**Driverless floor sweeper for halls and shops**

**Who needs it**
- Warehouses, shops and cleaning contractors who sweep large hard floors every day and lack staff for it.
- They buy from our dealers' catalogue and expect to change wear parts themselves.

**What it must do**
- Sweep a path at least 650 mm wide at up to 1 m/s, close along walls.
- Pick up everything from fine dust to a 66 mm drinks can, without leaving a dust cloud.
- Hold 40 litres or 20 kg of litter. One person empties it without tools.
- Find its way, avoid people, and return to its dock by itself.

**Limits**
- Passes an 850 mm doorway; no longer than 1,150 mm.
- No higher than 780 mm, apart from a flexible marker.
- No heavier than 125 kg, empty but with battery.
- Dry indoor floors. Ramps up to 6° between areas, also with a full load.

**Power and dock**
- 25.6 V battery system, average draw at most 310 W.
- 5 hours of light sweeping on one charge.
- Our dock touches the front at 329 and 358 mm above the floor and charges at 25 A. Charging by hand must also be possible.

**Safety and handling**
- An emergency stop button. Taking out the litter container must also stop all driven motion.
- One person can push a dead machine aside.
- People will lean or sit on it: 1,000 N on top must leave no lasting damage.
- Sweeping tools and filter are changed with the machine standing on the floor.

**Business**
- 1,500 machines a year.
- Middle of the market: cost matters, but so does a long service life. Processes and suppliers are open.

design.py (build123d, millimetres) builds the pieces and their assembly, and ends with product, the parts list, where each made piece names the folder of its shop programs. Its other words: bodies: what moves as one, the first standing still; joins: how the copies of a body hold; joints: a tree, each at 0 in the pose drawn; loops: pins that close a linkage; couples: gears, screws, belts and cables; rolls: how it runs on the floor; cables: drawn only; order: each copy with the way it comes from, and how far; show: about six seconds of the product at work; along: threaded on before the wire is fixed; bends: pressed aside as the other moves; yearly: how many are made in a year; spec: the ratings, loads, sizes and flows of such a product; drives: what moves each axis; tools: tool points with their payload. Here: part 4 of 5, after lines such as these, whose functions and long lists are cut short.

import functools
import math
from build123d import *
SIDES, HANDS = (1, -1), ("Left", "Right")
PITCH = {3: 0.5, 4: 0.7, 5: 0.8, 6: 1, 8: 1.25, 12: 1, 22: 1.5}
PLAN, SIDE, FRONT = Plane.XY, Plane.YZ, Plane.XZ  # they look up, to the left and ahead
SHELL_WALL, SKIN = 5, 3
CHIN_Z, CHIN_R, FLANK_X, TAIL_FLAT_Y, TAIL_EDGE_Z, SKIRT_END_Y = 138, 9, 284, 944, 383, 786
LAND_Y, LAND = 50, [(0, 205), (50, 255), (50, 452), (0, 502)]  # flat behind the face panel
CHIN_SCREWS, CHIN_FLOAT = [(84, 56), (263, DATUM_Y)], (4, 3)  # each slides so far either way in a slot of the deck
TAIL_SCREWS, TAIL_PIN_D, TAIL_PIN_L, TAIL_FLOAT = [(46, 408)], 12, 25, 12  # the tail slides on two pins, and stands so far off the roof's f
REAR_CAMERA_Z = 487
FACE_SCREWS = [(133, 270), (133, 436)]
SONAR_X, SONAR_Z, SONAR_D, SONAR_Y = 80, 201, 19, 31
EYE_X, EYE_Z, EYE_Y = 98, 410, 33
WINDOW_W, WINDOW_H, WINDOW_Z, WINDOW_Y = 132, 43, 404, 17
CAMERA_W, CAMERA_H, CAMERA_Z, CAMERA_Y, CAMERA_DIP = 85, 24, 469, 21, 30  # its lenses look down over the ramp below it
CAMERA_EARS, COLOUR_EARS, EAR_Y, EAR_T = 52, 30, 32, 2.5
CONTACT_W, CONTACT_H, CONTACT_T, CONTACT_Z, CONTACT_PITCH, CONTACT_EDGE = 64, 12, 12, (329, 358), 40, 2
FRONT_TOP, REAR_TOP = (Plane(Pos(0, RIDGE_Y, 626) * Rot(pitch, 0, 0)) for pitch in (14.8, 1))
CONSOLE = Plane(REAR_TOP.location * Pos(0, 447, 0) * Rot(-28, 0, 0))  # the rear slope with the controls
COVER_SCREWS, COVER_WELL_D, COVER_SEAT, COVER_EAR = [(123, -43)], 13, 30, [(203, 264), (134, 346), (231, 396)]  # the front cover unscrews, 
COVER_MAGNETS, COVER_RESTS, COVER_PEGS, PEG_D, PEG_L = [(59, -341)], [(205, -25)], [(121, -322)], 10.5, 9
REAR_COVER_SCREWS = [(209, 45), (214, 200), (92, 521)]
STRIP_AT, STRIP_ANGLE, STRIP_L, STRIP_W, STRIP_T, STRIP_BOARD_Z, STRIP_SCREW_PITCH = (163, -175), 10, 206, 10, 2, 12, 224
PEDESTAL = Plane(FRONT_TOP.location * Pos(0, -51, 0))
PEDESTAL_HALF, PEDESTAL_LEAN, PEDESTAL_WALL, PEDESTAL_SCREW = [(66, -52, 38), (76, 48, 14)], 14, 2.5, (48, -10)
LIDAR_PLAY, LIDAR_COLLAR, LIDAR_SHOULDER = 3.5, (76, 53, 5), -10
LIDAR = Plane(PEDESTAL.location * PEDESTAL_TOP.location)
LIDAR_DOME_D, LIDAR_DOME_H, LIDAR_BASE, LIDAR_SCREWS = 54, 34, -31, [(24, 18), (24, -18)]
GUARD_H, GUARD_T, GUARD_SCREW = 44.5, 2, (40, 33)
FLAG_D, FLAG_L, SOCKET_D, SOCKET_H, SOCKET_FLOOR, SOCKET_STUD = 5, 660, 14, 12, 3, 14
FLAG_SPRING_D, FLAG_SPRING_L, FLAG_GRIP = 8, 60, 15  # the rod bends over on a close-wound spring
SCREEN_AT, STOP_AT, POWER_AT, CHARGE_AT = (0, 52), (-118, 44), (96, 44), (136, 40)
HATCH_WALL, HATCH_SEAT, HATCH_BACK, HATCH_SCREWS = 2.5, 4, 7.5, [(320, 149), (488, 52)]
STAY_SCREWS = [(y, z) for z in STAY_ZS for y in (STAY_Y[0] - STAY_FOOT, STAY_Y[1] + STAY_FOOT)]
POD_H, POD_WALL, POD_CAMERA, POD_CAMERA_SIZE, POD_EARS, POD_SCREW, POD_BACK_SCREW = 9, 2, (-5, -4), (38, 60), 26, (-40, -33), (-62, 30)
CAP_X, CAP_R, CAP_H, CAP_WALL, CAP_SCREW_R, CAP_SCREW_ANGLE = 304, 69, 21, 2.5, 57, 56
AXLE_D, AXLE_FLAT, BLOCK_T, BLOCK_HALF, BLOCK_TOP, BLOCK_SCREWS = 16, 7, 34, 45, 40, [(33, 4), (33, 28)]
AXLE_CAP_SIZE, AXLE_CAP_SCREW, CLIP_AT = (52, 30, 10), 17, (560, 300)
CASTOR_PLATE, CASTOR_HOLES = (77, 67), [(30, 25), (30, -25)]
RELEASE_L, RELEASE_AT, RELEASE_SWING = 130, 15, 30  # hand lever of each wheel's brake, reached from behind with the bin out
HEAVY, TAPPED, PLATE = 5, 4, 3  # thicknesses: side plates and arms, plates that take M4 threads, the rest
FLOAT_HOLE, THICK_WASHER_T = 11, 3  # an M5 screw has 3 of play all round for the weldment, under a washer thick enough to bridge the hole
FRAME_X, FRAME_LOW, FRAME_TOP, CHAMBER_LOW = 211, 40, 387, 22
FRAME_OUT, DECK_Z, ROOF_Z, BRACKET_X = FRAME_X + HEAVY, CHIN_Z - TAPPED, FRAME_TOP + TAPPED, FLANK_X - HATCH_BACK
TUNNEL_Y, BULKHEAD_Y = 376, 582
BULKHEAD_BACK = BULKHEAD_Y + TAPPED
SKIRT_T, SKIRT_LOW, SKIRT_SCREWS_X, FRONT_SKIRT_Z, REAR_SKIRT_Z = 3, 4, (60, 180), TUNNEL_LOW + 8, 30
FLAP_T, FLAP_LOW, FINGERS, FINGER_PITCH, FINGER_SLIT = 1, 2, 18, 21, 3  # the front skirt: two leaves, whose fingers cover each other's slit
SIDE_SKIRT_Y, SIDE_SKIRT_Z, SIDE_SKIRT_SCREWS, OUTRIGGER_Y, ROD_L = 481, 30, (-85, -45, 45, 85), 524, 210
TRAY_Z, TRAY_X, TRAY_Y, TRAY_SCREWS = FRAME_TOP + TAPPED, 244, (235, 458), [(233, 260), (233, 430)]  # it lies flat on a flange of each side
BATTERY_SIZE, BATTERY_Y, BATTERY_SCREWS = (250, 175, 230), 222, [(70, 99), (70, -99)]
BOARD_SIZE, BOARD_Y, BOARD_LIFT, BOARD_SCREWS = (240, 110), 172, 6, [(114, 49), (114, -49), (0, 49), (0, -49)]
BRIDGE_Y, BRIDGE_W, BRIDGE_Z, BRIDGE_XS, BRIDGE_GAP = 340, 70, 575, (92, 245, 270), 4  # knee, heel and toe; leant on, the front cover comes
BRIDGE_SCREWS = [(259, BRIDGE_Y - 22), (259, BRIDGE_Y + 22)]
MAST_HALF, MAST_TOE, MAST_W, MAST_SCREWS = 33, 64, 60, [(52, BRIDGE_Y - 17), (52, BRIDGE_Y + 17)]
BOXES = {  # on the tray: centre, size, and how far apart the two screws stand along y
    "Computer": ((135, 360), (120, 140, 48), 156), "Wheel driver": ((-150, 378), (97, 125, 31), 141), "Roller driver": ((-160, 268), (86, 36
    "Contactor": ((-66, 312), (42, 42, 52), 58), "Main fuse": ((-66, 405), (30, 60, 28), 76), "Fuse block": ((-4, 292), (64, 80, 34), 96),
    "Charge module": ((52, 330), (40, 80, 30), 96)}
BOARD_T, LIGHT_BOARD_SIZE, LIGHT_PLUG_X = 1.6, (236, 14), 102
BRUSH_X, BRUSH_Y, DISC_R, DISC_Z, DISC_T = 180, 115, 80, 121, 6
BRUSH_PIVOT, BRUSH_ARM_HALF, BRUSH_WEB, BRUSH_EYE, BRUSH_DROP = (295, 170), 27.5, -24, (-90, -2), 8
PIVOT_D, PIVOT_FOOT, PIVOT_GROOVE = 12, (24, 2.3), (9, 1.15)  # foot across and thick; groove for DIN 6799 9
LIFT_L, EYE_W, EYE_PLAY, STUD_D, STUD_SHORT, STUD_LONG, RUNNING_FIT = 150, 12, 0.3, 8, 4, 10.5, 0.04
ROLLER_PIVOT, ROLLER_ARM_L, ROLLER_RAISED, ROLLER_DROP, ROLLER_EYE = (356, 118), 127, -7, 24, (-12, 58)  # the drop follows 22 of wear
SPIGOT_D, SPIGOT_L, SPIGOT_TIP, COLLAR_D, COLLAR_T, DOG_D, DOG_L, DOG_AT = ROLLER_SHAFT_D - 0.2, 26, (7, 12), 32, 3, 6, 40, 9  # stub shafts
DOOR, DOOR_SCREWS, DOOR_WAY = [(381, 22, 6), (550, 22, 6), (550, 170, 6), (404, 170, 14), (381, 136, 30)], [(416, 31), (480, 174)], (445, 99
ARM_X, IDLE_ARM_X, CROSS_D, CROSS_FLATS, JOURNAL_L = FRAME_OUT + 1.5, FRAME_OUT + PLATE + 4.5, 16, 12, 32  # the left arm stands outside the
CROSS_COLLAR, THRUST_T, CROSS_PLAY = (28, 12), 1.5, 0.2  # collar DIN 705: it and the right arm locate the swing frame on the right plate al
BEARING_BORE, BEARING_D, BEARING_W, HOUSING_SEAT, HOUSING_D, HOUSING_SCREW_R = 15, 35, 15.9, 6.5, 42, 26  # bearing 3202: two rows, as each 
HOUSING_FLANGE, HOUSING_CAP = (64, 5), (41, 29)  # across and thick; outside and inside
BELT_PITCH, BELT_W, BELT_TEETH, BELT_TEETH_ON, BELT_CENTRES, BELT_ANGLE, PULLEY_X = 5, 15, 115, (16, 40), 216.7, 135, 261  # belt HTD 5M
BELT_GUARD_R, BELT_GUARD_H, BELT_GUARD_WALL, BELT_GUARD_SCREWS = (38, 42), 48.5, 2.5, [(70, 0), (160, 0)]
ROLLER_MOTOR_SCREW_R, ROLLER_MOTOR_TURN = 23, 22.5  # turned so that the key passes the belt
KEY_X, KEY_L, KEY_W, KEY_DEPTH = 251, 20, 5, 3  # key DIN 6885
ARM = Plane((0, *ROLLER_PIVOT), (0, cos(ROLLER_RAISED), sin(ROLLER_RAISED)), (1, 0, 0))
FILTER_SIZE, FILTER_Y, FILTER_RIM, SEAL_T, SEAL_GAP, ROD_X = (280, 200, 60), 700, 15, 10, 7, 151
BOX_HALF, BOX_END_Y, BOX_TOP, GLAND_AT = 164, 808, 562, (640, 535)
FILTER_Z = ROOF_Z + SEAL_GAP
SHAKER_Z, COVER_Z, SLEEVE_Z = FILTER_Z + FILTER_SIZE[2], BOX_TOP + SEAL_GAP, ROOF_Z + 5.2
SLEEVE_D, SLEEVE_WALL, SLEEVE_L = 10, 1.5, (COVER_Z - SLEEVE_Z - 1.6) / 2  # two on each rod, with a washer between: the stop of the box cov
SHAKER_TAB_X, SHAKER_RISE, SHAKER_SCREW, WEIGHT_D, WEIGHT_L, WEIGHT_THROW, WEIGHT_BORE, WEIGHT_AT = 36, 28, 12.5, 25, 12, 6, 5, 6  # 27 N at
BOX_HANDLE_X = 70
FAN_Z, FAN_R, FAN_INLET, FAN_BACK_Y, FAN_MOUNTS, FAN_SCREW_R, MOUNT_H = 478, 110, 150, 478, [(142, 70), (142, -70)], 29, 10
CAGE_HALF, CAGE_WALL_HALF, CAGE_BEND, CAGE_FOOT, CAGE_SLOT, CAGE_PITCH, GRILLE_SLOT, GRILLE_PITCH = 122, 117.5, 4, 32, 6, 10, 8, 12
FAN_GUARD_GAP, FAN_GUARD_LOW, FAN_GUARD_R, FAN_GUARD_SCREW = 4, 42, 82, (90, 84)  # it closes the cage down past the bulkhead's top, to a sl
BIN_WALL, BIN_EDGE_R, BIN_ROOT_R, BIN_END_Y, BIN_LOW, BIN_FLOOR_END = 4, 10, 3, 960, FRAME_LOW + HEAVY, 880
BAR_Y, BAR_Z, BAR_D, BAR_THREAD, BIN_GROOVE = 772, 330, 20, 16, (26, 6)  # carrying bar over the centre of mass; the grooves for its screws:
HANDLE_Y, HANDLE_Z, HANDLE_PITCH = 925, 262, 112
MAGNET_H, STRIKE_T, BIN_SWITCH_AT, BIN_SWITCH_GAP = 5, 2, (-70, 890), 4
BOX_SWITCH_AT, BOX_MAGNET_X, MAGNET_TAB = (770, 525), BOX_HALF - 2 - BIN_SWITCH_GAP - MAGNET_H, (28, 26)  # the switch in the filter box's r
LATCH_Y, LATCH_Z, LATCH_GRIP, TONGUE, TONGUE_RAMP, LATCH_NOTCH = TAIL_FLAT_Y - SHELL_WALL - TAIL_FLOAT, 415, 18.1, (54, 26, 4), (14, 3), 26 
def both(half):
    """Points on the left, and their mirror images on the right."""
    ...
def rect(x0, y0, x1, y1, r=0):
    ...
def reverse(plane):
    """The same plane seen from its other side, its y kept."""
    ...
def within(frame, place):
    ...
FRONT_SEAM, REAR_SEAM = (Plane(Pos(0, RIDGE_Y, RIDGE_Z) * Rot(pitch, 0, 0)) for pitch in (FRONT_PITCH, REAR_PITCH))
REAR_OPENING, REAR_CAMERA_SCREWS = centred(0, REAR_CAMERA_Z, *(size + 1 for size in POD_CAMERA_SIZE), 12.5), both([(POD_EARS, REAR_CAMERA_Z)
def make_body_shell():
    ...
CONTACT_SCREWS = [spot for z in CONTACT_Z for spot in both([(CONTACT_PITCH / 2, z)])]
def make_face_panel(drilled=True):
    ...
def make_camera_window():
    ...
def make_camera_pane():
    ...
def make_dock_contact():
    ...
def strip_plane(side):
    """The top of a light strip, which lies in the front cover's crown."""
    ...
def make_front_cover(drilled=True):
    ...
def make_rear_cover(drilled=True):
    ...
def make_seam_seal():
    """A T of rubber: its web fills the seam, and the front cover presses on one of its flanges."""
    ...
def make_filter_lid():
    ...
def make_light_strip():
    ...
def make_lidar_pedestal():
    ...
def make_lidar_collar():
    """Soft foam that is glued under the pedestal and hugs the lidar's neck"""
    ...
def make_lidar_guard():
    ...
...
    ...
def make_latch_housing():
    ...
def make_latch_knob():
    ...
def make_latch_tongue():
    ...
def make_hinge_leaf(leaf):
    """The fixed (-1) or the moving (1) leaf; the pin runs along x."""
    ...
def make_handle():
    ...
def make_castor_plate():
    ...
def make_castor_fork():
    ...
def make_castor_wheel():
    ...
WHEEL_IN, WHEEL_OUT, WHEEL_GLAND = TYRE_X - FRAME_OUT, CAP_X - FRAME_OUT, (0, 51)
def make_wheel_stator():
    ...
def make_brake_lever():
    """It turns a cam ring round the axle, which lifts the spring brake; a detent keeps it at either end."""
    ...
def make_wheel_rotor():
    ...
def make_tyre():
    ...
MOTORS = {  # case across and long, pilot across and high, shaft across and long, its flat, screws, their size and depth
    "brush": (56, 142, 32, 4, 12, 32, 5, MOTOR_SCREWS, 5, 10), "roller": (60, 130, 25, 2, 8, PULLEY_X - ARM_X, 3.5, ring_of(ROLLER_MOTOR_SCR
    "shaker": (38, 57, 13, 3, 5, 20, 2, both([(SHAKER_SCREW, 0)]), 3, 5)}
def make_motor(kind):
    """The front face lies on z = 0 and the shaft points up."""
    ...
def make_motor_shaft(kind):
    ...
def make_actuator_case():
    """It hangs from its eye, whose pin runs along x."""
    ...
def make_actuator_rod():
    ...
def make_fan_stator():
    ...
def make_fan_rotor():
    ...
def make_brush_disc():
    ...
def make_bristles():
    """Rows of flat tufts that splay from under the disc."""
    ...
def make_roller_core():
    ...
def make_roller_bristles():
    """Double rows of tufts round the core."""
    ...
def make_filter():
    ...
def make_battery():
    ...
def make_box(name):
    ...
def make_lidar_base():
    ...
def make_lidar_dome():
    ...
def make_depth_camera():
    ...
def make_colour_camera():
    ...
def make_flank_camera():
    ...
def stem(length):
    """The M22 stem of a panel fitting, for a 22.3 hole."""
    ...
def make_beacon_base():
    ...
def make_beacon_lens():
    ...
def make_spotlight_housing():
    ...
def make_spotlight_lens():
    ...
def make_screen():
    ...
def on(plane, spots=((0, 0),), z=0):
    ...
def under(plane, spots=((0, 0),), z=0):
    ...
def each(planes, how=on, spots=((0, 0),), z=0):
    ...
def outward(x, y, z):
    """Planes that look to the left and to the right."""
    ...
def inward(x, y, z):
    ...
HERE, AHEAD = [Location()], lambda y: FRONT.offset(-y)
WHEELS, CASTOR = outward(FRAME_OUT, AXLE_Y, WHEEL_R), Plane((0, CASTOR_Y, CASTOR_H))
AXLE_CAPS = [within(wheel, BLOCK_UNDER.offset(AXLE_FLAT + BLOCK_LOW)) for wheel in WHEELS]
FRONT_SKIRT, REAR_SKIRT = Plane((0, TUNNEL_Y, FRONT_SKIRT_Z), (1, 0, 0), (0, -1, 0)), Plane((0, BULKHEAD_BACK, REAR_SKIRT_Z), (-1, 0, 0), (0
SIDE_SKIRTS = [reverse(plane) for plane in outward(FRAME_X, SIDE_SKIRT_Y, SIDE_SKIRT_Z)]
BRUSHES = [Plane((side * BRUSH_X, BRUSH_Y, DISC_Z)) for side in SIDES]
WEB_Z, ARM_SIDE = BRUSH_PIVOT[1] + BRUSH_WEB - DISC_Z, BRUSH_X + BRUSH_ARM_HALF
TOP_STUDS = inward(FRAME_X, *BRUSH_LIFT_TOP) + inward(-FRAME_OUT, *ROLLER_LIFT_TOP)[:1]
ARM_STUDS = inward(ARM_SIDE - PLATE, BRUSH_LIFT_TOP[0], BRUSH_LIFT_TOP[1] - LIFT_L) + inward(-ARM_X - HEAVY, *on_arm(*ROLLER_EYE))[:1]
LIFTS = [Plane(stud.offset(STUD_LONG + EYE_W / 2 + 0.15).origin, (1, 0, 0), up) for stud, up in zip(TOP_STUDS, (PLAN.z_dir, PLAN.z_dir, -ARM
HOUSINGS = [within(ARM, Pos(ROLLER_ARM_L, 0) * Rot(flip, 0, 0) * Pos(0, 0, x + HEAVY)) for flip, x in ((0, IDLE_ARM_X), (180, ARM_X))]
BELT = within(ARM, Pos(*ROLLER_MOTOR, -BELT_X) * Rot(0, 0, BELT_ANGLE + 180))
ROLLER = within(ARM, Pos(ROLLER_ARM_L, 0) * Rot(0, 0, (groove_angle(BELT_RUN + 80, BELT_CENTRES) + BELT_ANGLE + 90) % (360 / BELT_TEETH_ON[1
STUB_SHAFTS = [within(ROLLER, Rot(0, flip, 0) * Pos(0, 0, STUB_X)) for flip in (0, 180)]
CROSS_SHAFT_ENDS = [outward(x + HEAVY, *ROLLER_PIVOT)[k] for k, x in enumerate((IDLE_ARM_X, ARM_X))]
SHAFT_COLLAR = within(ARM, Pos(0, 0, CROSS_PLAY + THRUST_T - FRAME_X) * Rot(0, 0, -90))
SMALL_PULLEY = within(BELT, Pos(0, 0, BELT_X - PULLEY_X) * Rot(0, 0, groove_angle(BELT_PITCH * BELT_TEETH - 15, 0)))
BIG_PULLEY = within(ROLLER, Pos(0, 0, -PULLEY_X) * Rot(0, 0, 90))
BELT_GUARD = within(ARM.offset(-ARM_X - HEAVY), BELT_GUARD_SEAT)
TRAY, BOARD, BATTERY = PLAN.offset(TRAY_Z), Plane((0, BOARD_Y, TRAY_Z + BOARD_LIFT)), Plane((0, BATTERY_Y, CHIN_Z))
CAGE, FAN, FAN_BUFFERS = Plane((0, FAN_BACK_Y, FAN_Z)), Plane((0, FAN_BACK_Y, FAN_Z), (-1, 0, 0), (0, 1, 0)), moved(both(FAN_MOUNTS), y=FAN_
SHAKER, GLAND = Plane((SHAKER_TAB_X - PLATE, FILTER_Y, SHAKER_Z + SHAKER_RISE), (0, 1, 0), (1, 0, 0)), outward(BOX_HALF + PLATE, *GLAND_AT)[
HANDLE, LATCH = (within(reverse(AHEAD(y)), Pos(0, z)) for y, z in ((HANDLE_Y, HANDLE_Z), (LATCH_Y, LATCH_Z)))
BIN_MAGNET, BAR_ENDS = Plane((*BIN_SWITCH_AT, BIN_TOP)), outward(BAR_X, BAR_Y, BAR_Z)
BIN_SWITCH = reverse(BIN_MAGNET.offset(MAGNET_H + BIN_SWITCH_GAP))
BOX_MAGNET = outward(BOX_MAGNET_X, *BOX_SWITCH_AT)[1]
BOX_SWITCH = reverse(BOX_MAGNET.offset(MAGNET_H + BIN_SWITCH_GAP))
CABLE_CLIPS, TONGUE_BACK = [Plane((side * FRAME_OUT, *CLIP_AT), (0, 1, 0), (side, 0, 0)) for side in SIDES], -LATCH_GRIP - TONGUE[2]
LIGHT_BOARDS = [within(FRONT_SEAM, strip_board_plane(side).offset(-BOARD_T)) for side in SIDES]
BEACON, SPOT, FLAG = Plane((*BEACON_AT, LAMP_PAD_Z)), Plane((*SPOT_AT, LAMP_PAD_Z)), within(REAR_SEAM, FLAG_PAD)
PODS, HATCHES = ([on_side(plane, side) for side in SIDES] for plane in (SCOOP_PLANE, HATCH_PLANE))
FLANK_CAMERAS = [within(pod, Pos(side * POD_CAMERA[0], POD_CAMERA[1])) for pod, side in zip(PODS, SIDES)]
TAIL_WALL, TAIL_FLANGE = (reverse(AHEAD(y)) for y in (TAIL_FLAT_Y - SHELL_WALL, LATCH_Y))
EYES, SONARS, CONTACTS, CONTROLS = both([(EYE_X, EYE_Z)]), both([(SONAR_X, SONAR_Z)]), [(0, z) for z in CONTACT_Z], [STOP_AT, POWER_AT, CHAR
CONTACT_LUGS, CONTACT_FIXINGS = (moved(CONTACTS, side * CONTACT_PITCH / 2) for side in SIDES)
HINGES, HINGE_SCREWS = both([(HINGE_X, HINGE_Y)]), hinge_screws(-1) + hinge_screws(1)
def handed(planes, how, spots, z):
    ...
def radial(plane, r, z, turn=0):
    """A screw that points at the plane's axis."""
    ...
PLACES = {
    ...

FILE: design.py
    "Brake lever": [wheel.location * Rot(0, 0, 90 + side * (RELEASE_AT - 90)) for wheel, side in zip(WHEELS, SIDES)], "Cable clip": each(CABLE_CLIPS),
    "Brush arm": [Pos(side * BRUSH_X, *BRUSH_PIVOT) for side in SIDES], "Pivot pin": each(inward(FRAME_X, *BRUSH_PIVOT)),
    "Arm bush": each(outward(ARM_SIDE, *BRUSH_PIVOT) + inward(BRUSH_X - BRUSH_ARM_HALF, *BRUSH_PIVOT)),
    "Brush motor": each(BRUSHES, under, z=WEB_Z + PLATE), "Brush motor shaft": each(BRUSHES, under, z=WEB_Z + PLATE), "Brush hub": each(BRUSHES, z=DISC_T), "Brush disc": each(BRUSHES), "Bristles": each(BRUSHES),
    "Long eye stud": each(TOP_STUDS), "Short eye stud": each(ARM_STUDS), "Actuator case": each(LIFTS), "Actuator rod": each(LIFTS),
    "Cross shaft": on(ARM), "Shaft collar": on(SHAFT_COLLAR), "Cross shaft bush": each(outward(FRAME_OUT, *ROLLER_PIVOT)), "Left roller arm": on(ARM, z=IDLE_ARM_X), "Right roller arm": on(ARM, z=-ARM_X - HEAVY),
    "Bearing housing": each(HOUSINGS), "Bearing outer ring": each(HOUSINGS, z=HOUSING_SEAT - BEARING_W), "Bearing inner ring": each(HOUSINGS, z=HOUSING_SEAT - BEARING_W),
    "Idler shaft": on(STUB_SHAFTS[0]), "Roller shaft": on(STUB_SHAFTS[1]), "Drive pin": [stub.location * Pos(0, 0, -DOG_AT) * Rot(90, 0, 0) for stub in STUB_SHAFTS],
    "Roller core": on(ROLLER), "Roller bristles": on(SIDE, [on_arm(ROLLER_ARM_L, 0)]), "Roller door": on(SIDE, z=FRAME_OUT),
    "Key": [ROLLER.location * Pos(0, BEARING_BORE / 2 - KEY_DEPTH, -KEY_X) * Rot(-90, 0, 0)],
    "Roller motor": under(within(BELT, Rot(0, 0, ROLLER_MOTOR_TURN)), z=BELT_X - ARM_X), "Roller motor shaft": under(SMALL_PULLEY, z=PULLEY_X - ARM_X), "Motor pulley": on(SMALL_PULLEY), "Roller pulley": on(BIG_PULLEY),
    "Belt": on(BELT), "Belt guard": under(BELT_GUARD, z=BELT_GUARD_H),
    "Fan cage": on(CAGE), "Fan guard": on(CAGE), "Fan stator": on(FAN), "Fan rotor": on(FAN), "Cable gland": on(GLAND),
    **{f"Fan mount {part}": on(AHEAD(BULKHEAD_Y), FAN_BUFFERS) for part in ("stud", "rubber", "plate")},
    "Filter seal": on(PLAN, z=ROOF_Z), "Mouth seal": on(reverse(AHEAD(BULKHEAD_BACK))), "Top seal": on(PLAN, z=FRAME_TOP), "Box seal": on(PLAN, z=COVER_Z - SEAL_T),
    "Box handle": [Pos(side * BOX_HANDLE_X, FILTER_Y, COVER_Z + PLATE) * Rot(0, 0, 90) for side in SIDES],
    "Filter": on(PLAN, z=FILTER_Z), "Shaker frame": [Pos(0, FILTER_Y, SHAKER_Z)], "Shaker motor": on(SHAKER), "Shaker motor shaft": on(SHAKER), "Shaker weight": on(SHAKER, z=WEIGHT_AT), "Box cover": on(PLAN, z=COVER_Z),
    "Rod sleeve": on(PLAN, RODS, SLEEVE_Z) + on(PLAN, RODS, COVER_Z - SLEEVE_L), "Shaker spring": on(PLAN, RODS, SHAKER_Z + PLATE),
    "Bin": HERE, "Bin handle": on(HANDLE), "Bin magnet": on(BIN_MAGNET), "Carrying bar": on(SIDE, [(BAR_Y, BAR_Z)]),
    "Magnet tab": [Pos(-BOX_MAGNET_X, BOX_SWITCH_AT[0], COVER_Z)], "Box magnet": on(BOX_MAGNET), "Box switch": on(BOX_SWITCH),
    "Bin switch": on(BIN_SWITCH), "Latch housing": on(LATCH), "Latch knob": on(LATCH), "Latch tongue": on(LATCH, z=TONGUE_BACK),
    "Battery": on(BATTERY), "Tray": HERE, "Main board": on(BOARD), **{name: on(TRAY, [box[0]]) for name, box in BOXES.items()},
    "Top bridge": HERE, "Lidar mast": HERE, "Lidar base": on(LIDAR), "Lidar dome": on(LIDAR),
    "Body shell": HERE, "Face panel": HERE, **{name: on(AHEAD(WINDOW_Y), [(0, WINDOW_Z)]) for name in ("Camera window", "Camera pane")}, "Dock contact": on(AHEAD(CONTACT_T), CONTACTS),
    "Contact lug": under(AHEAD(CONTACT_T), CONTACT_LUGS, -SKIN - 1), "Cover strike": on(FRONT_SEAM, both(COVER_MAGNETS)), "Cover magnet": under(FRONT_SEAM, both(COVER_MAGNETS), STRIKE_T + MAGNET_H),
    "Depth camera": on(AHEAD(EAR_Y), [(0, CAMERA_Z)]), "Colour camera": on(AHEAD(EAR_Y), [(0, WINDOW_Z)]), "Headlamp": on(AHEAD(EYE_Y), EYES), "Headlamp lens": on(AHEAD(EYE_Y), EYES),
    "Ultrasonic sensor": on(AHEAD(SONAR_Y + 14), SONARS), "Front cover": on(FRONT_SEAM), "Light strip": each([strip_plane(side) for side in SIDES], z=-STRIP_T), "Light board": each(LIGHT_BOARDS),
    "Seam seal": HERE, "Lidar collar": on(LIDAR, z=-PEDESTAL_WALL - LIDAR_COLLAR[2]),
    "Lidar pedestal": on(PEDESTAL), "Lidar guard": on(LIDAR), "Rear cover": on(REAR_SEAM), "Filter lid": on(REAR_TOP), "Hinge fixed leaf": on(REAR_TOP, HINGES), "Hinge moving leaf": on(REAR_TOP, HINGES),
    "Beacon base": on(BEACON), "Beacon lens": on(BEACON), "Spotlight": on(SPOT), "Spotlight lens": on(SPOT), "Flag socket": on(FLAG),
    "Flag spring": on(FLAG, z=SOCKET_FLOOR), "Flag rod": on(FLAG, z=SOCKET_FLOOR), "Flag cap": on(FLAG, z=SOCKET_FLOOR + FLAG_L),
    "Screen": on(CONSOLE, [SCREEN_AT]), "Stop switch": on(CONSOLE, [STOP_AT]), "Stop button": on(CONSOLE, [STOP_AT]), "Power switch": on(CONSOLE, [POWER_AT]), "Power button": on(CONSOLE, [POWER_AT]),
    "Charge socket": on(CONSOLE, [CHARGE_AT]), "Left flank insert": on(PODS[0]), "Right flank insert": on(PODS[1]), "Flank camera": each(FLANK_CAMERAS),
    "Rear camera": on(TAIL_WALL, [(0, REAR_CAMERA_Z)]), "Left hatch": on(HATCHES[0]), "Right hatch": on(HATCHES[1])}

# Screws and set screws in metal threads have a dry locking patch, as liquid locker would crack the ABS; those of the dock contacts and the roller door are bare. The nuts of fan, hinges and magnets have nylon inserts.
FASTENERS = {
    "Front skirt screw": ("ISO7380 M4x10", on(FRONT_SKIRT, SKIRT_SCREWS, 2 * FLAP_T + PLATE)),
    "Skirt screw": ("ISO7380 M4x10", on(REAR_SKIRT, SKIRT_SCREWS, SKIRT_T + PLATE)),
    "Side skirt screw": ("ISO7380 M4x10", each(SIDE_SKIRTS, on, [(y, 0) for y in SIDE_SKIRT_SCREWS], SKIRT_T + PLATE)),
    "Castor screw": ("ISO7380 M8x10", under(CASTOR, both(CASTOR_HOLES), -3)),
    "Axle block screw": ("ISO10642 M6x16", each(WHEELS, under, both(BLOCK_SCREWS), -HEAVY)),
    "Axle cap screw": ("ISO7380 M6x20", each(AXLE_CAPS, on, AXLE_CAP_SCREWS, AXLE_CAP_SIZE[2])),
    "Clip washer": ("ISO7089 M5", each(CABLE_CLIPS, z=CLIP_LEGS)),
    "Clip screw": ("ISO7380 M5x8", each(CABLE_CLIPS, z=CLIP_LEGS + 1)),
    "Wheel cap screw": ("ISO7380 M4x10", each(WHEELS, on, CAP_SCREWS, WHEEL_OUT + CAP_WALL)),
    "Pivot washer": ("ISO7089 M12", each(inward(FRAME_X, *BRUSH_PIVOT), z=PIVOT_L - 2.65)),
    "Pivot clip": ("DIN6799 9", each(inward(FRAME_X, *BRUSH_PIVOT), z=PIVOT_L + 0.02)),
    "Pivot screw": ("ISO7380 M8x16", each(outward(FRAME_OUT, *BRUSH_PIVOT))),
    "Brush motor screw": ("ISO7380 M5x10", each(BRUSHES, under, MOTOR_SCREWS, WEB_Z)),
    "Hub set screw": ("ISO4026 M5x10", [place for brush in BRUSHES for place in radial(brush, 15, DISC_T + HUB_SET_Z)]),
    "Disc screw": ("ISO7380 M5x12", each(BRUSHES, under, HUB_SCREWS)),
    "Top stud screw": ("ISO7380 M5x12", each(TOP_STUDS[:2], under, z=-HEAVY)),
    "Arm stud screw": ("ISO7380 M5x10", each(ARM_STUDS[:2], under, z=-PLATE)),
    "Roller stud screw": ("ISO10642 M5x12", each([ARM_STUDS[2], TOP_STUDS[2]], under, z=-HEAVY)),
    "Eye clip": ("DIN6799 6", each(TOP_STUDS, z=STUD_LONG + EYE_W + 0.35) + each(ARM_STUDS, z=STUD_SHORT + EYE_W + 0.35)),
    "Door screw": ("thumb screw M4x8", on(SIDE, DOOR_SCREWS, FRAME_OUT + PLATE)),
    "Stay screw": ("ISO7380 M5x10", [place for y, z in STAY_SCREWS for place in each(outward(FRAME_OUT + TAPPED, y, z))]),
    "Thrust washer": ("thrust washer 16", on(SHAFT_COLLAR, z=-THRUST_T)),
    "Collar set screw": ("ISO4026 M6x8", radial(SHAFT_COLLAR, (CROSS_D - RUNNING_FIT) / 2 + 8, CROSS_COLLAR[1] / 2)),
    "Cross shaft washer": ("large washer ISO7093 M6", each(CROSS_SHAFT_ENDS)),
    "Cross shaft screw": ("ISO7380 M6x16", each(CROSS_SHAFT_ENDS, z=1.6)),
    "Housing screw": ("ISO7380 M5x10", each(HOUSINGS, on, HOUSING_SCREWS, HOUSING_FLANGE[1])),
    "Roller motor screw": ("ISO7380 M5x12", under(ARM, ROLLER_MOTOR_SCREWS, -ARM_X - HEAVY)),
    "Motor pulley set screw": ("ISO4026 M4x5", radial(SMALL_PULLEY, 8.5, 4)),
    "Roller pulley set screw": ("ISO4026 M5x10", radial(BIG_PULLEY, 19.5, 4)),
    "Belt guard screw": ("ISO7380 M4x8", on(BELT_GUARD, BELT_GUARD_SCREWS, BELT_GUARD_WALL)),
    "Fan screw": ("ISO7380 M4x8", under(FAN, FAN_SCREWS, -PLATE)),
    "Cage nut": ("CLINCH M4", under(CAGE, both([FAN_GUARD_SCREW]), CAGE_HALF)),
    "Fan guard screw": ("ISO7380 M4x10", on(CAGE, both([FAN_GUARD_SCREW]), CAGE_HALF + 2 * PLATE)),
    "Fan mount nut": ("ISO10511 M4", on(AHEAD(BULKHEAD_Y), FAN_BUFFERS, MOUNT_H + PLATE)),
    "Gland nut": ("ISO4035 M12x1.5", under(GLAND, z=-PLATE)),
    "Roof nut": ("CLINCH M6", under(PLAN, RODS, FRAME_TOP)),
    "Filter rod": (f"ROD M6x{ROD_L}", on(PLAN, RODS, FRAME_TOP - 4.5 + ROD_L)),
    "Rod nut": ("ISO4032 M6", on(PLAN, RODS, ROOF_Z)),
    "Spring washer": ("large washer ISO7093 M6", on(PLAN, RODS, SLEEVE_Z + SLEEVE_L)),
    "Knurled nut": ("DIN466 M6", on(PLAN, RODS, COVER_Z + PLATE)),
    "Shaker motor screw": ("ISO7380 M3x6", on(SHAKER, both([(SHAKER_SCREW, 0)]), PLATE)),
    "Weight set screw": ("ISO4026 M3x5", radial(SHAKER, 7, WEIGHT_AT + WEIGHT_L / 2)),
    "Box handle screw": ("ISO7380 M5x10", under(PLAN, BOX_HANDLE_SCREWS, COVER_Z)),
    "Handle washer": ("ISO7089 M5", under(HANDLE, both([(HANDLE_PITCH / 2, 0)]), -BIN_WALL)),
    "Handle screw": ("ISO7380 M5x12", under(HANDLE, both([(HANDLE_PITCH / 2, 0)]), -BIN_WALL - 1)),
    "Bar washer": ("large washer ISO7093 M6", each(BAR_ENDS) + each(BAR_ENDS, z=1.6 + BIN_WALL)),
    "Bar screw": ("ISO7380 M6x20", each(BAR_ENDS, z=3.2 + BIN_WALL)),
    "Bin magnet washer": ("ISO7089 M4", under(BIN_MAGNET, z=-BIN_WALL)),
    "Bin magnet nut": ("ISO10511 M4", under(BIN_MAGNET, z=-BIN_WALL - 0.8)),
    "Bin switch nut": ("ISO4035 M12x1", on(PLAN, [BIN_SWITCH_AT], ROOF_Z)),
    "Box magnet nut": ("ISO10511 M4", under(BOX_MAGNET, z=-PLATE)),
    "Box switch nut": ("ISO4035 M12x1", on(BOX_MAGNET, z=BOX_HALF + PLATE - BOX_MAGNET_X)),
    "Latch nut": ("panel nut M22x1.5", under(LATCH, z=-TAPPED)),
    "Tongue washer": ("large washer ISO7093 M6", under(LATCH, z=TONGUE_BACK)),
    "Tongue screw": ("ISO7380 M6x12", under(LATCH, z=TONGUE_BACK - 1.6)),
    "Deck nut": ("CLINCH M6", under(BATTERY, both(BATTERY_SCREWS), -TAPPED)),
    "Battery screw": ("ISO7380 M6x12", on(BATTERY, both(BATTERY_SCREWS), PLATE)),
    "Tray washer": ("thick washer M5", on(TRAY, both(TRAY_SCREWS))),
    "Tray screw": ("ISO7380 M5x16", on(TRAY, both(TRAY_SCREWS), THICK_WASHER_T)),
    "Standoff": ("STANDOFF M3x10", on(BOARD, both(BOARD_SCREWS), -BOARD_LIFT - TAPPED)),
    "Board screw": ("ISO7380 M3x6", on(BOARD, both(BOARD_SCREWS), BOARD_T)),
    "Box screw": ("ISO7380 M4x8", on(TRAY, [spot for name in BOXES for spot in box_screws(name)], PLATE)),
    "Bridge screw": ("ISO7380 M5x10", on(TRAY, both(BRIDGE_SCREWS), TAPPED)),
    "Mast washer": ("thick washer M5", on(PLAN, both(MAST_SCREWS), BRIDGE_Z + PLATE)),
    "Mast screw": ("ISO7380 M5x12", on(PLAN, both(MAST_SCREWS), BRIDGE_Z + PLATE + THICK_WASHER_T)),
    "Lidar screw": ("ISO7380 M3x8", under(LIDAR, both(LIDAR_SCREWS), LIDAR_BASE - PLATE)),
    "Chin insert": ("rivet nut M5", under(PLAN, both(CHIN_SCREWS), CHIN_Z)),
    "Chin spacer": ("spacer M5", on(PLAN, both(CHIN_SCREWS), DECK_Z)),  # the screw is tight on it and on the nut's head, and leaves the deck free to slide
    "Chin washer": ("thick washer M5", under(PLAN, both(CHIN_SCREWS), DECK_Z)),
    "Chin screw": ("ISO7380 M5x20", under(PLAN, both(CHIN_SCREWS), DECK_Z - THICK_WASHER_T)),
    "Tail nut": ("CLINCH M6", on(AHEAD(LATCH_Y - TAPPED), both(TAIL_SCREWS))),
    "Tail pin": ("spacer M6", on(TAIL_FLANGE, both(TAIL_SCREWS))),
    "Tail screw": ("ISO7380 M6x35", on(TAIL_FLANGE, both(TAIL_SCREWS), TAIL_PIN_L)),
    "Rear camera screw": ("ISO7380 M3x12", on(TAIL_WALL, REAR_CAMERA_SCREWS, SHELL_WALL)),
    "Rear camera nut": ("ISO10511 M3", under(TAIL_WALL, REAR_CAMERA_SCREWS, -EAR_T)),
    "Face screw": ("TAPPING 4.2x16", under(AHEAD(LAND_Y), both(FACE_SCREWS), -SHELL_WALL)),
    "Camera screw": ("TAPPING 2.9x9.5", under(AHEAD(EAR_Y), both([(CAMERA_EARS, CAMERA_Z), (COLOUR_EARS, WINDOW_Z)]), -EAR_T)),
    "Contact washer": ("large washer ISO7093 M4", under(AHEAD(CONTACT_T), CONTACT_SCREWS, -SKIN)),
    "Lug washer": ("spring washer DIN127 M4", under(AHEAD(CONTACT_T), CONTACT_LUGS, -SKIN - 2)),
    "Contact screw": ("ISO7380 M4x8", under(AHEAD(CONTACT_T), CONTACT_FIXINGS, -SKIN - 1)),
    "Lug screw": ("ISO7380 M4x10", under(AHEAD(CONTACT_T), CONTACT_LUGS, -SKIN - 2.9)),
    "Headlamp nut": ("panel nut M22x1.5", under(AHEAD(EYE_Y), EYES, -SKIN)),
    "Cover magnet screw": ("TAPPING 2.9x9.5", under(FRONT_SEAM, both(COVER_MAGNETS), STRIKE_T + MAGNET_H - 2)),
    "Cover strike washer": ("ISO7089 M4", under(FRONT_SEAM, both(COVER_MAGNETS), -SHELL_WALL)),
    "Cover strike nut": ("ISO10511 M4", under(FRONT_SEAM, both(COVER_MAGNETS), -SHELL_WALL - 0.8)),
    "Cover insert": ("rivet nut M5", on(FRONT_SEAM, both(COVER_SCREWS))),
    "Cover screw": ("ISO7380 M5x45", on(FRONT_SEAM, both(COVER_SCREWS), COVER_SEAT)),
    "Rear cover screw": ("TAPPING 4.2x16", under(REAR_SEAM, both(REAR_COVER_SCREWS[:1]), -SHELL_WALL)),
    "Long cover screw": ("TAPPING 4.2x50", under(REAR_SEAM, both(REAR_COVER_SCREWS[1:]), -SHELL_WALL)),
    "Light board screw": ("TAPPING 2.9x8", each(LIGHT_BOARDS, under, both([(STRIP_SCREW_PITCH / 2, 0)]))),
    "Pedestal screw": ("TAPPING 3.5x13", under(PEDESTAL, both([PEDESTAL_SCREW]), -SKIN)),
    "Guard screw": ("ISO7380 M3x10", on(LIDAR, both([GUARD_SCREW]), GUARD_T)),
    "Guard nut": ("ISO10511 M3", under(LIDAR, both([GUARD_SCREW]), -PEDESTAL_WALL)),
    "Hinge screw": ("ISO10642 M4x16", on(REAR_TOP, HINGE_SCREWS, 5)),
    "Hinge nut": ("ISO10511 M4", under(REAR_TOP, HINGE_SCREWS, -SKIN)),
    "Panel nut": ("panel nut M22x1.5", each([BEACON, SPOT], under, z=-SKIN) + under(CONSOLE, CONTROLS, -SKIN)),
    "Flag washer": ("ISO7089 M8", under(FLAG, z=-SKIN)),
    "Flag nut": ("ISO4032 M8", under(FLAG, z=-SKIN - 1.6)),
    "Flank camera screw": ("TAPPING 2.9x9.5", handed(PODS, under, POD_BOSSES, -EAR_T)),
    "Flank screw": ("ISO7380 M3x12", handed(PODS, on, [POD_SCREW], POD_WALL)),
    "Flank nut washer": ("ISO7089 M3", handed(PODS, under, [POD_SCREW], -SHELL_WALL)),
    "Flank nut": ("ISO10511 M3", handed(PODS, under, [POD_SCREW], -SHELL_WALL - 0.5)),
    "Flank washer": ("ISO7089 M4", handed(PODS, under, [POD_BACK_SCREW], -SHELL_WALL)),
    "Flank back screw": ("TAPPING 3.5x13", handed(PODS, under, [POD_BACK_SCREW], -SHELL_WALL - 0.8)),
    "Hatch screw": ("ISO7380 M4x8", handed(HATCHES, on, HATCH_SCREWS, HATCH_SEAT))}
PLACES.update({name: places for name, (_, places) in FASTENERS.items()})


def copies(name, piece=None):
    piece = make_standard(FASTENERS[name][0]) if piece is None else piece
    return [place * piece for place in PLACES[name]]


if __name__ == "__main__":
    assembly = Compound(children=[
        *copies("Deck", make_deck()),  # Deck

        *copies("Castor pad", make_castor_pad()),  # Castor pad
        *copies("Tunnel", make_tunnel()),  # Tunnel
        *copies("Sill ramp", make_sill_ramp()),  # Sill ramp
        *copies("Left side plate", make_side_plate(1)),  # Left side plate
        *copies("Right side plate", make_side_plate(-1)),  # Right side plate
        *copies("Bulkhead", make_bulkhead()),  # Bulkhead
        *copies("Roof", make_roof()),  # Roof
        *copies("Bin floor", make_bin_floor()),  # Bin floor
        *copies("Bin rail", make_bin_rail()),  # Bin rail
        *copies("Filter box", make_filter_box()),  # Filter box
        *copies("Filter guide", make_filter_guide()),  # Filter guide
        *copies("Outrigger", make_outrigger()),  # Outrigger
        *copies("Baffle", make_baffle()),  # Baffle
        *copies("Hatch stay", make_hatch_stay()),  # Hatch stay
        *copies("Front skirt", make_front_skirt()),  # Front skirt
        *copies("Rear skirt", make_rear_skirt()),  # Rear skirt
        *copies("Side skirt", make_side_skirt()),  # Side skirt
        *copies("Long skirt strip", make_skirt_strip()),  # Long skirt strip
        *copies("Short skirt strip", make_skirt_strip(SIDE_SKIRT_SCREWS)),  # Short skirt strip
        *copies("Castor plate", make_castor_plate()),  # Castor plate
        *copies("Castor fork", make_castor_fork()),  # Castor fork
        *copies("Castor wheel", make_castor_wheel()),  # Castor wheel
        *copies("Axle block", make_axle_block()),  # Axle block
        *copies("Axle cap", make_axle_cap()),  # Axle cap
        *copies("Wheel stator", make_wheel_stator()),  # Wheel stator
        *copies("Brake lever", make_brake_lever()),  # Brake lever
        *copies("Wheel rotor", make_wheel_rotor()),  # Wheel rotor
        *copies("Tyre", make_tyre()),  # Tyre
        *copies("Wheel cap", make_wheel_cap()),  # Wheel cap
        *copies("Cable clip", make_cable_clip()),  # Cable clip
        *copies("Brush arm", make_brush_arm()),  # Brush arm
        *copies("Pivot pin", make_pivot_pin()),  # Pivot pin
        *copies("Arm bush", make_bush(PIVOT_D, 9)),  # Arm bush
        *copies("Brush motor", make_motor("brush")),  # Brush motor
        *copies("Brush motor shaft", make_motor_shaft("brush")),  # Brush motor shaft
        *copies("Brush hub", make_brush_hub()),  # Brush hub
        *copies("Brush disc", make_brush_disc()),  # Brush disc
        *copies("Bristles", make_bristles()),  # Bristles
        *copies("Long eye stud", make_eye_stud(STUD_LONG)),  # Long eye stud
        *copies("Short eye stud", make_eye_stud(STUD_SHORT)),  # Short eye stud
        *copies("Actuator case", make_actuator_case()),  # Actuator case
        *copies("Actuator rod", make_actuator_rod()),  # Actuator rod
        *copies("Cross shaft", make_cross_shaft()),  # Cross shaft
        *copies("Cross shaft bush", make_bush(CROSS_D, HEAVY + 1)),  # Cross shaft bush
        *copies("Shaft collar", make_shaft_collar()),  # Shaft collar
        *copies("Left roller arm", make_roller_arm(1)),  # Left roller arm
        *copies("Right roller arm", make_roller_arm(-1)),  # Right roller arm
        *copies("Bearing housing", make_bearing_housing()),  # Bearing housing
        *copies("Bearing outer ring", make_bearing_ring(True)),  # Bearing outer ring
        *copies("Bearing inner ring", make_bearing_ring(False)),  # Bearing inner ring
        *copies("Roller shaft", make_stub_shaft(-1)),  # Roller shaft
        *copies("Idler shaft", make_stub_shaft(1)),  # Idler shaft
        *copies("Drive pin", make_drive_pin()),  # Drive pin
        *copies("Roller core", make_roller_core()),  # Roller core
        *copies("Roller bristles", make_roller_bristles()),  # Roller bristles
        *copies("Roller door", make_roller_door()),  # Roller door
        *copies("Key", make_key()),  # Key
        *copies("Roller motor", make_motor("roller")),  # Roller motor
        *copies("Roller motor shaft", make_motor_shaft("roller")),  # Roller motor shaft
        *copies("Motor pulley", make_pulley(BELT_TEETH_ON[0])),  # Motor pulley
        *copies("Roller pulley", make_pulley(BELT_TEETH_ON[1])),  # Roller pulley
        *copies("Belt", make_belt()),  # Belt
        *copies("Belt guard", make_belt_guard()),  # Belt guard
        *copies("Fan cage", make_fan_cage()),  # Fan cage
        *copies("Fan guard", make_fan_guard()),  # Fan guard
        *copies("Fan stator", make_fan_stator()),  # Fan stator
        *copies("Fan rotor", make_fan_rotor()),  # Fan rotor
        *copies("Cable gland", make_cable_gland()),  # Cable gland
        *copies("Fan mount stud", make_buffer()[0]),  # Fan mount stud
        *copies("Fan mount rubber", make_buffer()[1]),  # Fan mount rubber
        *copies("Fan mount plate", make_buffer()[2]),  # Fan mount plate
        *copies("Filter seal", make_filter_seal()),  # Filter seal
        *copies("Mouth seal", make_mouth_seal()),  # Mouth seal
        *copies("Top seal", make_top_seal()),  # Top seal
        *copies("Box seal", make_box_seal()),  # Box seal
        *copies("Filter", make_filter()),  # Filter
        *copies("Shaker frame", make_shaker_frame()),  # Shaker frame
        *copies("Shaker motor", make_motor("shaker")),  # Shaker motor
        *copies("Shaker motor shaft", make_motor_shaft("shaker")),  # Shaker motor shaft
        *copies("Shaker weight", make_shaker_weight()),  # Shaker weight
        *copies("Box cover", make_box_cover()),  # Box cover
        *copies("Box handle", make_handle()),  # Box handle
        *copies("Rod sleeve", make_rod_sleeve()),  # Rod sleeve
        *copies("Shaker spring", make_shaker_spring()),  # Shaker spring
        *copies("Bin", make_bin()),  # Bin
        *copies("Bin handle", make_handle()),  # Bin handle
        *copies("Bin magnet", make_turned((0, -12), (2, -12), (2, 0), (12.5, 0), (12.5, MAGNET_H), (0, MAGNET_H))),  # Bin magnet
        *copies("Carrying bar", make_carrying_bar()),  # Carrying bar
        *copies("Bin switch", make_turned((0, -45), (5, -45), (5, -40), (6, -40), (6, 0), (0, 0))),  # Bin switch
        *copies("Magnet tab", make_magnet_tab()),  # Magnet tab
        *copies("Box magnet", make_turned((0, -12), (2, -12), (2, 0), (12.5, 0), (12.5, MAGNET_H), (0, MAGNET_H))),  # Box magnet
        *copies("Box switch", make_turned((0, -45), (5, -45), (5, -40), (6, -40), (6, 0), (0, 0))),  # Box switch
        *copies("Latch housing", make_latch_housing()),  # Latch housing
        *copies("Latch knob", make_latch_knob()),  # Latch knob
        *copies("Latch tongue", make_latch_tongue()),  # Latch tongue
        *copies("Battery", make_battery()),  # Battery
        *copies("Tray", make_tray()),  # Tray
        *copies("Main board", make_main_board()),  # Main board
        *copies("Computer", make_box("Computer")),  # Computer
        *copies("Wheel driver", make_box("Wheel driver")),  # Wheel driver
        *copies("Roller driver", make_box("Roller driver")),  # Roller driver
        *copies("Contactor", make_box("Contactor")),  # Contactor
        *copies("Main fuse", make_box("Main fuse")),  # Main fuse
        *copies("Fuse block", make_box("Fuse block")),  # Fuse block
        *copies("Charge module", make_box("Charge module")),  # Charge module
        *copies("Top bridge", make_top_bridge()),  # Top bridge
        *copies("Lidar mast", make_lidar_mast()),  # Lidar mast
        *copies("Lidar base", make_lidar_base()),  # Lidar base
        *copies("Lidar dome", make_lidar_dome()),  # Lidar dome
        *copies("Body shell", make_body_shell()),  # Body shell
        *copies("Face panel", make_face_panel()),  # Face panel
        *copies("Camera window", make_camera_window()),  # Camera window
        *copies("Camera pane", make_camera_pane()),  # Camera pane
        *copies("Dock contact", make_dock_contact()),  # Dock contact
        *copies("Contact lug", make_ring_terminal()),  # Contact lug
        *copies("Cover strike", make_strike()),  # Cover strike
        *copies("Cover magnet", make_turned((1.75, 0), (8, 0), (8, MAGNET_H), (3.25, MAGNET_H), (3.25, 2), (1.75, 2))),  # Cover magnet
        *copies("Depth camera", make_depth_camera()),  # Depth camera
        *copies("Colour camera", make_colour_camera()),  # Colour camera
        *copies("Headlamp", make_turned(*stem(20), (15, 0), (15, 7, 2), (11.5, 7), (11.5, 4), (0, 4))),  # Headlamp
        *copies("Headlamp lens", make_turned((0, 4), (11.4, 4), (8, 11, 11), (0, 11))),  # Headlamp lens
        *copies("Ultrasonic sensor", make_turned((0, -12), (7, -12), (7, -2), (11.5, -2), (11.5, 0), (SONAR_D / 2 - 0.1, 0), (SONAR_D / 2 - 0.1, 15, 1), (0, 15))),  # Ultrasonic sensor
        *copies("Front cover", make_front_cover()),  # Front cover
        *copies("Light strip", make_light_strip()),  # Light strip
        *copies("Light board", make_light_board()),  # Light board
        *copies("Lidar pedestal", make_lidar_pedestal()),  # Lidar pedestal
        *copies("Lidar collar", make_lidar_collar()),  # Lidar collar
        *copies("Lidar guard", make_lidar_guard()),  # Lidar guard
        *copies("Rear cover", make_rear_cover()),  # Rear cover
        *copies("Seam seal", make_seam_seal()),  # Seam seal
        *copies("Filter lid", make_filter_lid()),  # Filter lid
        *copies("Hinge fixed leaf", make_hinge_leaf(-1)),  # Hinge fixed leaf
        *copies("Hinge moving leaf", make_hinge_leaf(1)),  # Hinge moving leaf
        *copies("Beacon base", make_beacon_base()),  # Beacon base
        *copies("Beacon lens", make_beacon_lens()),  # Beacon lens
        *copies("Spotlight", make_spotlight_housing()),  # Spotlight
        *copies("Spotlight lens", make_spotlight_lens()),  # Spotlight lens
        *copies("Flag socket", make_flag_socket()),  # Flag socket
        *copies("Flag spring", make_turned(*rect(FLAG_D / 2, 0, FLAG_SPRING_D / 2, FLAG_SPRING_L))),  # Flag spring
        *copies("Flag rod", make_turned(*rect(0, FLAG_SPRING_L - FLAG_GRIP, FLAG_D / 2, FLAG_L))),  # Flag rod
        *copies("Flag cap", make_turned((FLAG_D / 2, -12), (4, -12), (5, 5, 4.5), (0, 5), (0, 0), (FLAG_D / 2, 0))),  # Flag cap
        *copies("Screen", make_screen()),  # Screen
        *copies("Stop switch", make_turned(*stem(36), (15, 0), (15, 10, 2), (0, 10))),  # Stop switch
        *copies("Stop button", make_turned((0, 10), (8, 10), (8, 16), (20, 16), (20, 28, 8), (0, 28))),  # Stop button
        *copies("Power switch", make_turned(*stem(30), (12.5, 0), (12, 2), (0, 2))),  # Power switch
        *copies("Power button", make_turned((0, 2), (8.5, 2), (8.5, 3.5, 1), (0, 3.5))),  # Power button
        *copies("Charge socket", make_turned(*stem(28), (14, 0), (14, 4), (8, 4), (8, -10), (0, -10))),  # Charge socket
        *copies("Left flank insert", make_flank_insert(1)),  # Left flank insert
        *copies("Right flank insert", make_flank_insert(-1)),  # Right flank insert
        *copies("Flank camera", make_flank_camera()),  # Flank camera
        *copies("Rear camera", make_flank_camera()),  # Rear camera
        *copies("Left hatch", make_side_hatch(1)),  # Left hatch
        *copies("Right hatch", make_side_hatch(-1)),  # Right hatch
        *copies("Front skirt screw"),  # Front skirt screw
        *copies("Skirt screw"),  # Skirt screw
        *copies("Side skirt screw"),  # Side skirt screw
        *copies("Castor screw"),  # Castor screw
        *copies("Axle block screw"),  # Axle block screw
        *copies("Axle cap screw"),  # Axle cap screw
        *copies("Clip washer"),  # Clip washer
        *copies("Clip screw"),  # Clip screw
        *copies("Wheel cap screw"),  # Wheel cap screw
        *copies("Pivot washer"),  # Pivot washer
        *copies("Pivot clip"),  # Pivot clip
        *copies("Pivot screw"),  # Pivot screw
        *copies("Brush motor screw"),  # Brush motor screw
        *copies("Hub set screw"),  # Hub set screw
        *copies("Disc screw"),  # Disc screw
        *copies("Top stud screw"),  # Top stud screw
        *copies("Arm stud screw"),  # Arm stud screw
        *copies("Roller stud screw"),  # Roller stud screw
        *copies("Eye clip"),  # Eye clip
        *copies("Door screw"),  # Door screw
        *copies("Stay screw"),  # Stay screw
        *copies("Thrust washer"),  # Thrust washer
        *copies("Collar set screw"),  # Collar set screw
        *copies("Cross shaft washer"),  # Cross shaft washer
        *copies("Cross shaft screw"),  # Cross shaft screw
        *copies("Housing screw"),  # Housing screw
        *copies("Roller motor screw"),  # Roller motor screw
        *copies("Motor pulley set screw"),  # Motor pulley set screw
        *copies("Roller pulley set screw"),  # Roller pulley set screw
        *copies("Belt guard screw"),  # Belt guard screw
        *copies("Fan screw"),  # Fan screw
        *copies("Cage nut"),  # Cage nut
        *copies("Fan guard screw"),  # Fan guard screw
        *copies("Fan mount nut"),  # Fan mount nut
        *copies("Gland nut"),  # Gland nut
        *copies("Roof nut"),  # Roof nut
        *copies("Filter rod"),  # Filter rod
        *copies("Rod nut"),  # Rod nut
        *copies("Spring washer"),  # Spring washer
        *copies("Knurled nut"),  # Knurled nut
        *copies("Shaker motor screw"),  # Shaker motor screw
        *copies("Weight set screw"),  # Weight set screw
        *copies("Box handle screw"),  # Box handle screw
        *copies("Handle washer"),  # Handle washer
        *copies("Handle screw"),  # Handle screw
        *copies("Bar washer"),  # Bar washer
        *copies("Bar screw"),  # Bar screw
        *copies("Bin magnet washer"),  # Bin magnet washer
        *copies("Bin magnet nut"),  # Bin magnet nut
        *copies("Bin switch nut"),  # Bin switch nut
        *copies("Box magnet nut"),  # Box magnet nut
        *copies("Box switch nut"),  # Box switch nut
        *copies("Latch nut"),  # Latch nut
        *copies("Tongue washer"),  # Tongue washer
        *copies("Tongue screw"),  # Tongue screw
        *copies("Deck nut"),  # Deck nut
        *copies("Battery screw"),  # Battery screw
        *copies("Tray washer"),  # Tray washer
        *copies("Tray screw"),  # Tray screw
        *copies("Standoff"),  # Standoff
        *copies("Board screw"),  # Board screw
        *copies("Box screw"),  # Box screw
        *copies("Bridge screw"),  # Bridge screw
        *copies("Mast washer"),  # Mast washer
        *copies("Mast screw"),  # Mast screw
        *copies("Lidar screw"),  # Lidar screw
        *copies("Chin insert"),  # Chin insert
        *copies("Chin spacer"),  # Chin spacer
        *copies("Chin washer"),  # Chin washer
        *copies("Chin screw"),  # Chin screw
        *copies("Tail nut"),  # Tail nut
        *copies("Tail pin"),  # Tail pin
        *copies("Tail screw"),  # Tail screw
        *copies("Rear camera screw"),  # Rear camera screw
        *copies("Rear camera nut"),  # Rear camera nut
        *copies("Face screw"),  # Face screw
        *copies("Camera screw"),  # Camera screw
        *copies("Contact screw"),  # Contact screw
        *copies("Contact washer"),  # Contact washer
        *copies("Lug washer"),  # Lug washer
        *copies("Lug screw"),  # Lug screw
        *copies("Headlamp nut"),  # Headlamp nut
        *copies("Cover magnet screw"),  # Cover magnet screw
        *copies("Cover strike washer"),  # Cover strike washer
        *copies("Cover strike nut"),  # Cover strike nut
        *copies("Cover insert"),  # Cover insert
        *copies("Cover screw"),  # Cover screw
        *copies("Rear cover screw"),  # Rear cover screw
        *copies("Long cover screw"),  # Long cover screw
        *copies("Light board screw"),  # Light board screw
        *copies("Pedestal screw"),  # Pedestal screw
        *copies("Guard screw"),  # Guard screw
        *copies("Guard nut"),  # Guard nut
        *copies("Hinge screw"),  # Hinge screw
        *copies("Hinge nut"),  # Hinge nut
        *copies("Panel nut"),  # Panel nut
        *copies("Flag washer"),  # Flag washer
        *copies("Flag nut"),  # Flag nut
        *copies("Flank camera screw"),  # Flank camera screw
        *copies("Flank screw"),  # Flank screw
        *copies("Flank nut washer"),  # Flank nut washer
        *copies("Flank nut"),  # Flank nut
        *copies("Flank washer"),  # Flank washer
        *copies("Flank back screw"),  # Flank back screw
        *copies("Hatch screw"),  # Hatch screw
    ])


# ------------------------------------------------------------------------------------------------ product
def one(name, number=1):
    return f"{name}-{number}"


def every(*names):
    return [one(name, k + 1) for name in names for k in range(len(PLACES[name]))]


def share(k, *names, of=2):
    """The copies of each name that belong to the k-th of so many like units."""
    return [copy for name in names for n in [len(PLACES[name]) // of] for copy in every(name)[k * n:(k + 1) * n]]


def place_of(copy):
    name, number = copy.rsplit("-", 1)
    return Plane(PLACES[name][int(number) - 1])


def xyz(vector):
    return [round(c, 4) for c in vector]


def put(what, way=None, travel=40):
    """Steps that bring copies in, each along its own z unless a way is given."""
    steps = {}
    for copy in every(what) if isinstance(what, str) else what:
        steps.setdefault(tuple(xyz(way or place_of(copy).z_dir)), []).append(copy)
    return [{"put": group, "from": list(way), "travel": travel} for way, group in steps.items()]


def group(name, first, *steps, way, travel):
    return [{"group": name, "steps": [{"put": first}, *(step for some in steps for step in some)]}, {"put": ["@" + name], "from": xyz(way), "travel": travel}]


def threads(plane, spots, d, start, end, male=False):
    return [{"male": male, "d": d, "pitch": PITCH[d], "from": xyz(plane.from_local_coords((*spot, start))), "to": xyz(plane.from_local_coords((*spot, end)))} for spot in spots]


def stud(d, length):
    return threads(PLAN, [(0, 0)], d, 0, -length, True)


def made(name, material, finish, **more):
    return {"folder": name.lower().replace(" ", "_"), "material": material, "finish": finish, **more}


def bought(name, material, finish, grams, tapped=None, **more):
    return {"bought": name, "material": material, "finish": finish, "grams": grams, **({"threads": tapped} if tapped else {}), **more}


def motor_threads(kind):
    screws, size, depth = MOTORS[kind][7:]
    return threads(PLAN, screws, size, 0, -depth)


UP, DOWN, FORE, AFT, LEFT, RIGHT = (0, 0, 1), (0, 0, -1), (0, -1, 0), (0, 1, 0), (1, 0, 0), (-1, 0, 0)
STEEL, BLACK, GREY, TRIM, BEIGE = "mild steel S235", "black paint", "#4b5158 plastic", "#24272b plastic", "#b9b4a6 plastic"
WELDMENT = ["Deck", "Castor pad", "Tunnel", "Sill ramp", "Left side plate", "Right side plate", "Bulkhead", "Roof", "Bin floor", "Bin rail", "Filter box", "Filter guide", "Outrigger", "Baffle"]
HUB_MOTOR = "hub servo motor 6 inch, 24 V 150 W, 7 N m, with encoder, spring brake with hand release, and solid tyre"
CASTOR_UNIT = "swivel castor 75 mm on a four-hole plate, 100 high, offset 18, polyurethane tread, 150 kg"
GEAR_MOTOR, ROLLER_DRIVE = "gear motor 56 mm, 24 V 55 W, planetary 26:1, 110 rpm, 2.7 N m, side load 250 N", "brushless motor 60 mm, 24 V 180 W, 2000 rpm, with Hall sensors"
ACTUATOR, SIDE_BRUSH = "electric linear actuator 24 V 20 W, 300 N, 10 mm/s, stroke 25, self-locking, with slotted rod end, end switches and potentiometer", "side brush 390 mm, polypropylene bristles on a 160 mm disc"
FAN_UNIT, SHAKER_MOTOR = "EC fan motor 24 V 170 W with driver and 220 mm centrifugal impeller", "dc motor 38 mm, 24 V 15 W, 3000 rpm, on two ball bearings, side load 60 N"
BUFFER, HINGE = "rubber buffer mount 10 x 10 M4, two studs 10 mm", "torque hinge 40 x 40, 0.8 N m, for M4"
LIDAR_UNIT, HEADLAMP, BEACON_UNIT, SPOT_UNIT = "3D lidar 360 degrees, 12 V 6.5 W", "LED headlamp 24 V 3 W, M22", "LED beacon blue 24 V 5 W, M22", "LED spotlight blue 24 V 10 W, M22"
BEARING, LATCH_UNIT = "sealed double-row ball bearing 3202 2RS, 15 x 35 x 15.9", "quarter-turn latch M22, grip 18, wing knob, with stops and friction ring"
STOP_UNIT, POWER_UNIT = "compact emergency stop button M22, 2 NC, twist release", "latching push button switch 22 mm, 1 NO"
ROLLER_UNIT, FLAG_UNIT = "roller brush 160 x 398, four double rows of polypropylene bristles on a slotted core, bore 20", "whip rod 5 x 660, glass fibre, with close-wound spring foot and end cap"

PIECES = {
    **{name: made(name, STEEL, BLACK) for name in WELDMENT + ["Brush arm", "Left roller arm", "Right roller arm", "Roller door", "Hatch stay", "Long skirt strip", "Short skirt strip"]},
    **{name: made(name, STEEL, "zinc steel") for name in ("Tray", "Top bridge", "Lidar mast", "Shaker frame", "Rod sleeve", "Box cover", "Magnet tab", "Axle cap")},
    "Lidar guard": made("Lidar guard", "structural steel S355", BLACK), "Shaker spring": made("Shaker spring", "stainless steel 304", "steel"),
    **{name: made(name, "aluminium 5052-H32", "aluminium") for name in ("Fan cage", "Fan guard")},
    **{name: made(name, "steel C45", "blackened steel") for name in ("Pivot pin", "Long eye stud", "Short eye stud", "Cross shaft", "Roller shaft", "Idler shaft", "Shaker weight")},
    "Flag socket": made("Flag socket", "steel C45", "blackened steel", threads=threads(PLAN, [(0, 0)], 8, -3, -SOCKET_STUD, True)),
    **{name: made(name, "aluminium 6061-T6", "aluminium") for name in ("Axle block", "Brush hub", "Bearing housing", "Carrying bar")},
    **{name: made(name, "rubber NBR", "black rubber") for name in ("Front skirt", "Rear skirt", "Side skirt")},
    **{name: made(name, "foam", "black rubber") for name in ("Filter seal", "Box seal", "Lidar collar")},
    **{name: made(name, "HDPE", GREY) for name in ("Body shell", "Bin")},
    **{name: made(name, "ABS", GREY) for name in ("Left hatch", "Right hatch", "Lidar pedestal")},
    **{name: made(name, "ABS", "#686e76 plastic") for name in ("Front cover", "Rear cover", "Filter lid")},
    **{name: made(name, "ABS", TRIM) for name in ("Left flank insert", "Right flank insert", "Belt guard")},
    **{name: made(name, "FR4", "green plastic") for name in ("Main board", "Light board")},
    "Face panel": made("Face panel", "ABS", "#868e96 paint"), "Wheel cap": made("Wheel cap", "ABS", BEIGE), "Dock contact": made("Dock contact", "brass C360", "nickel"),
    "Camera window": made("Camera window", "acrylic", "#101216 plastic"), "Camera pane": made("Camera pane", "acrylic", "clear"),
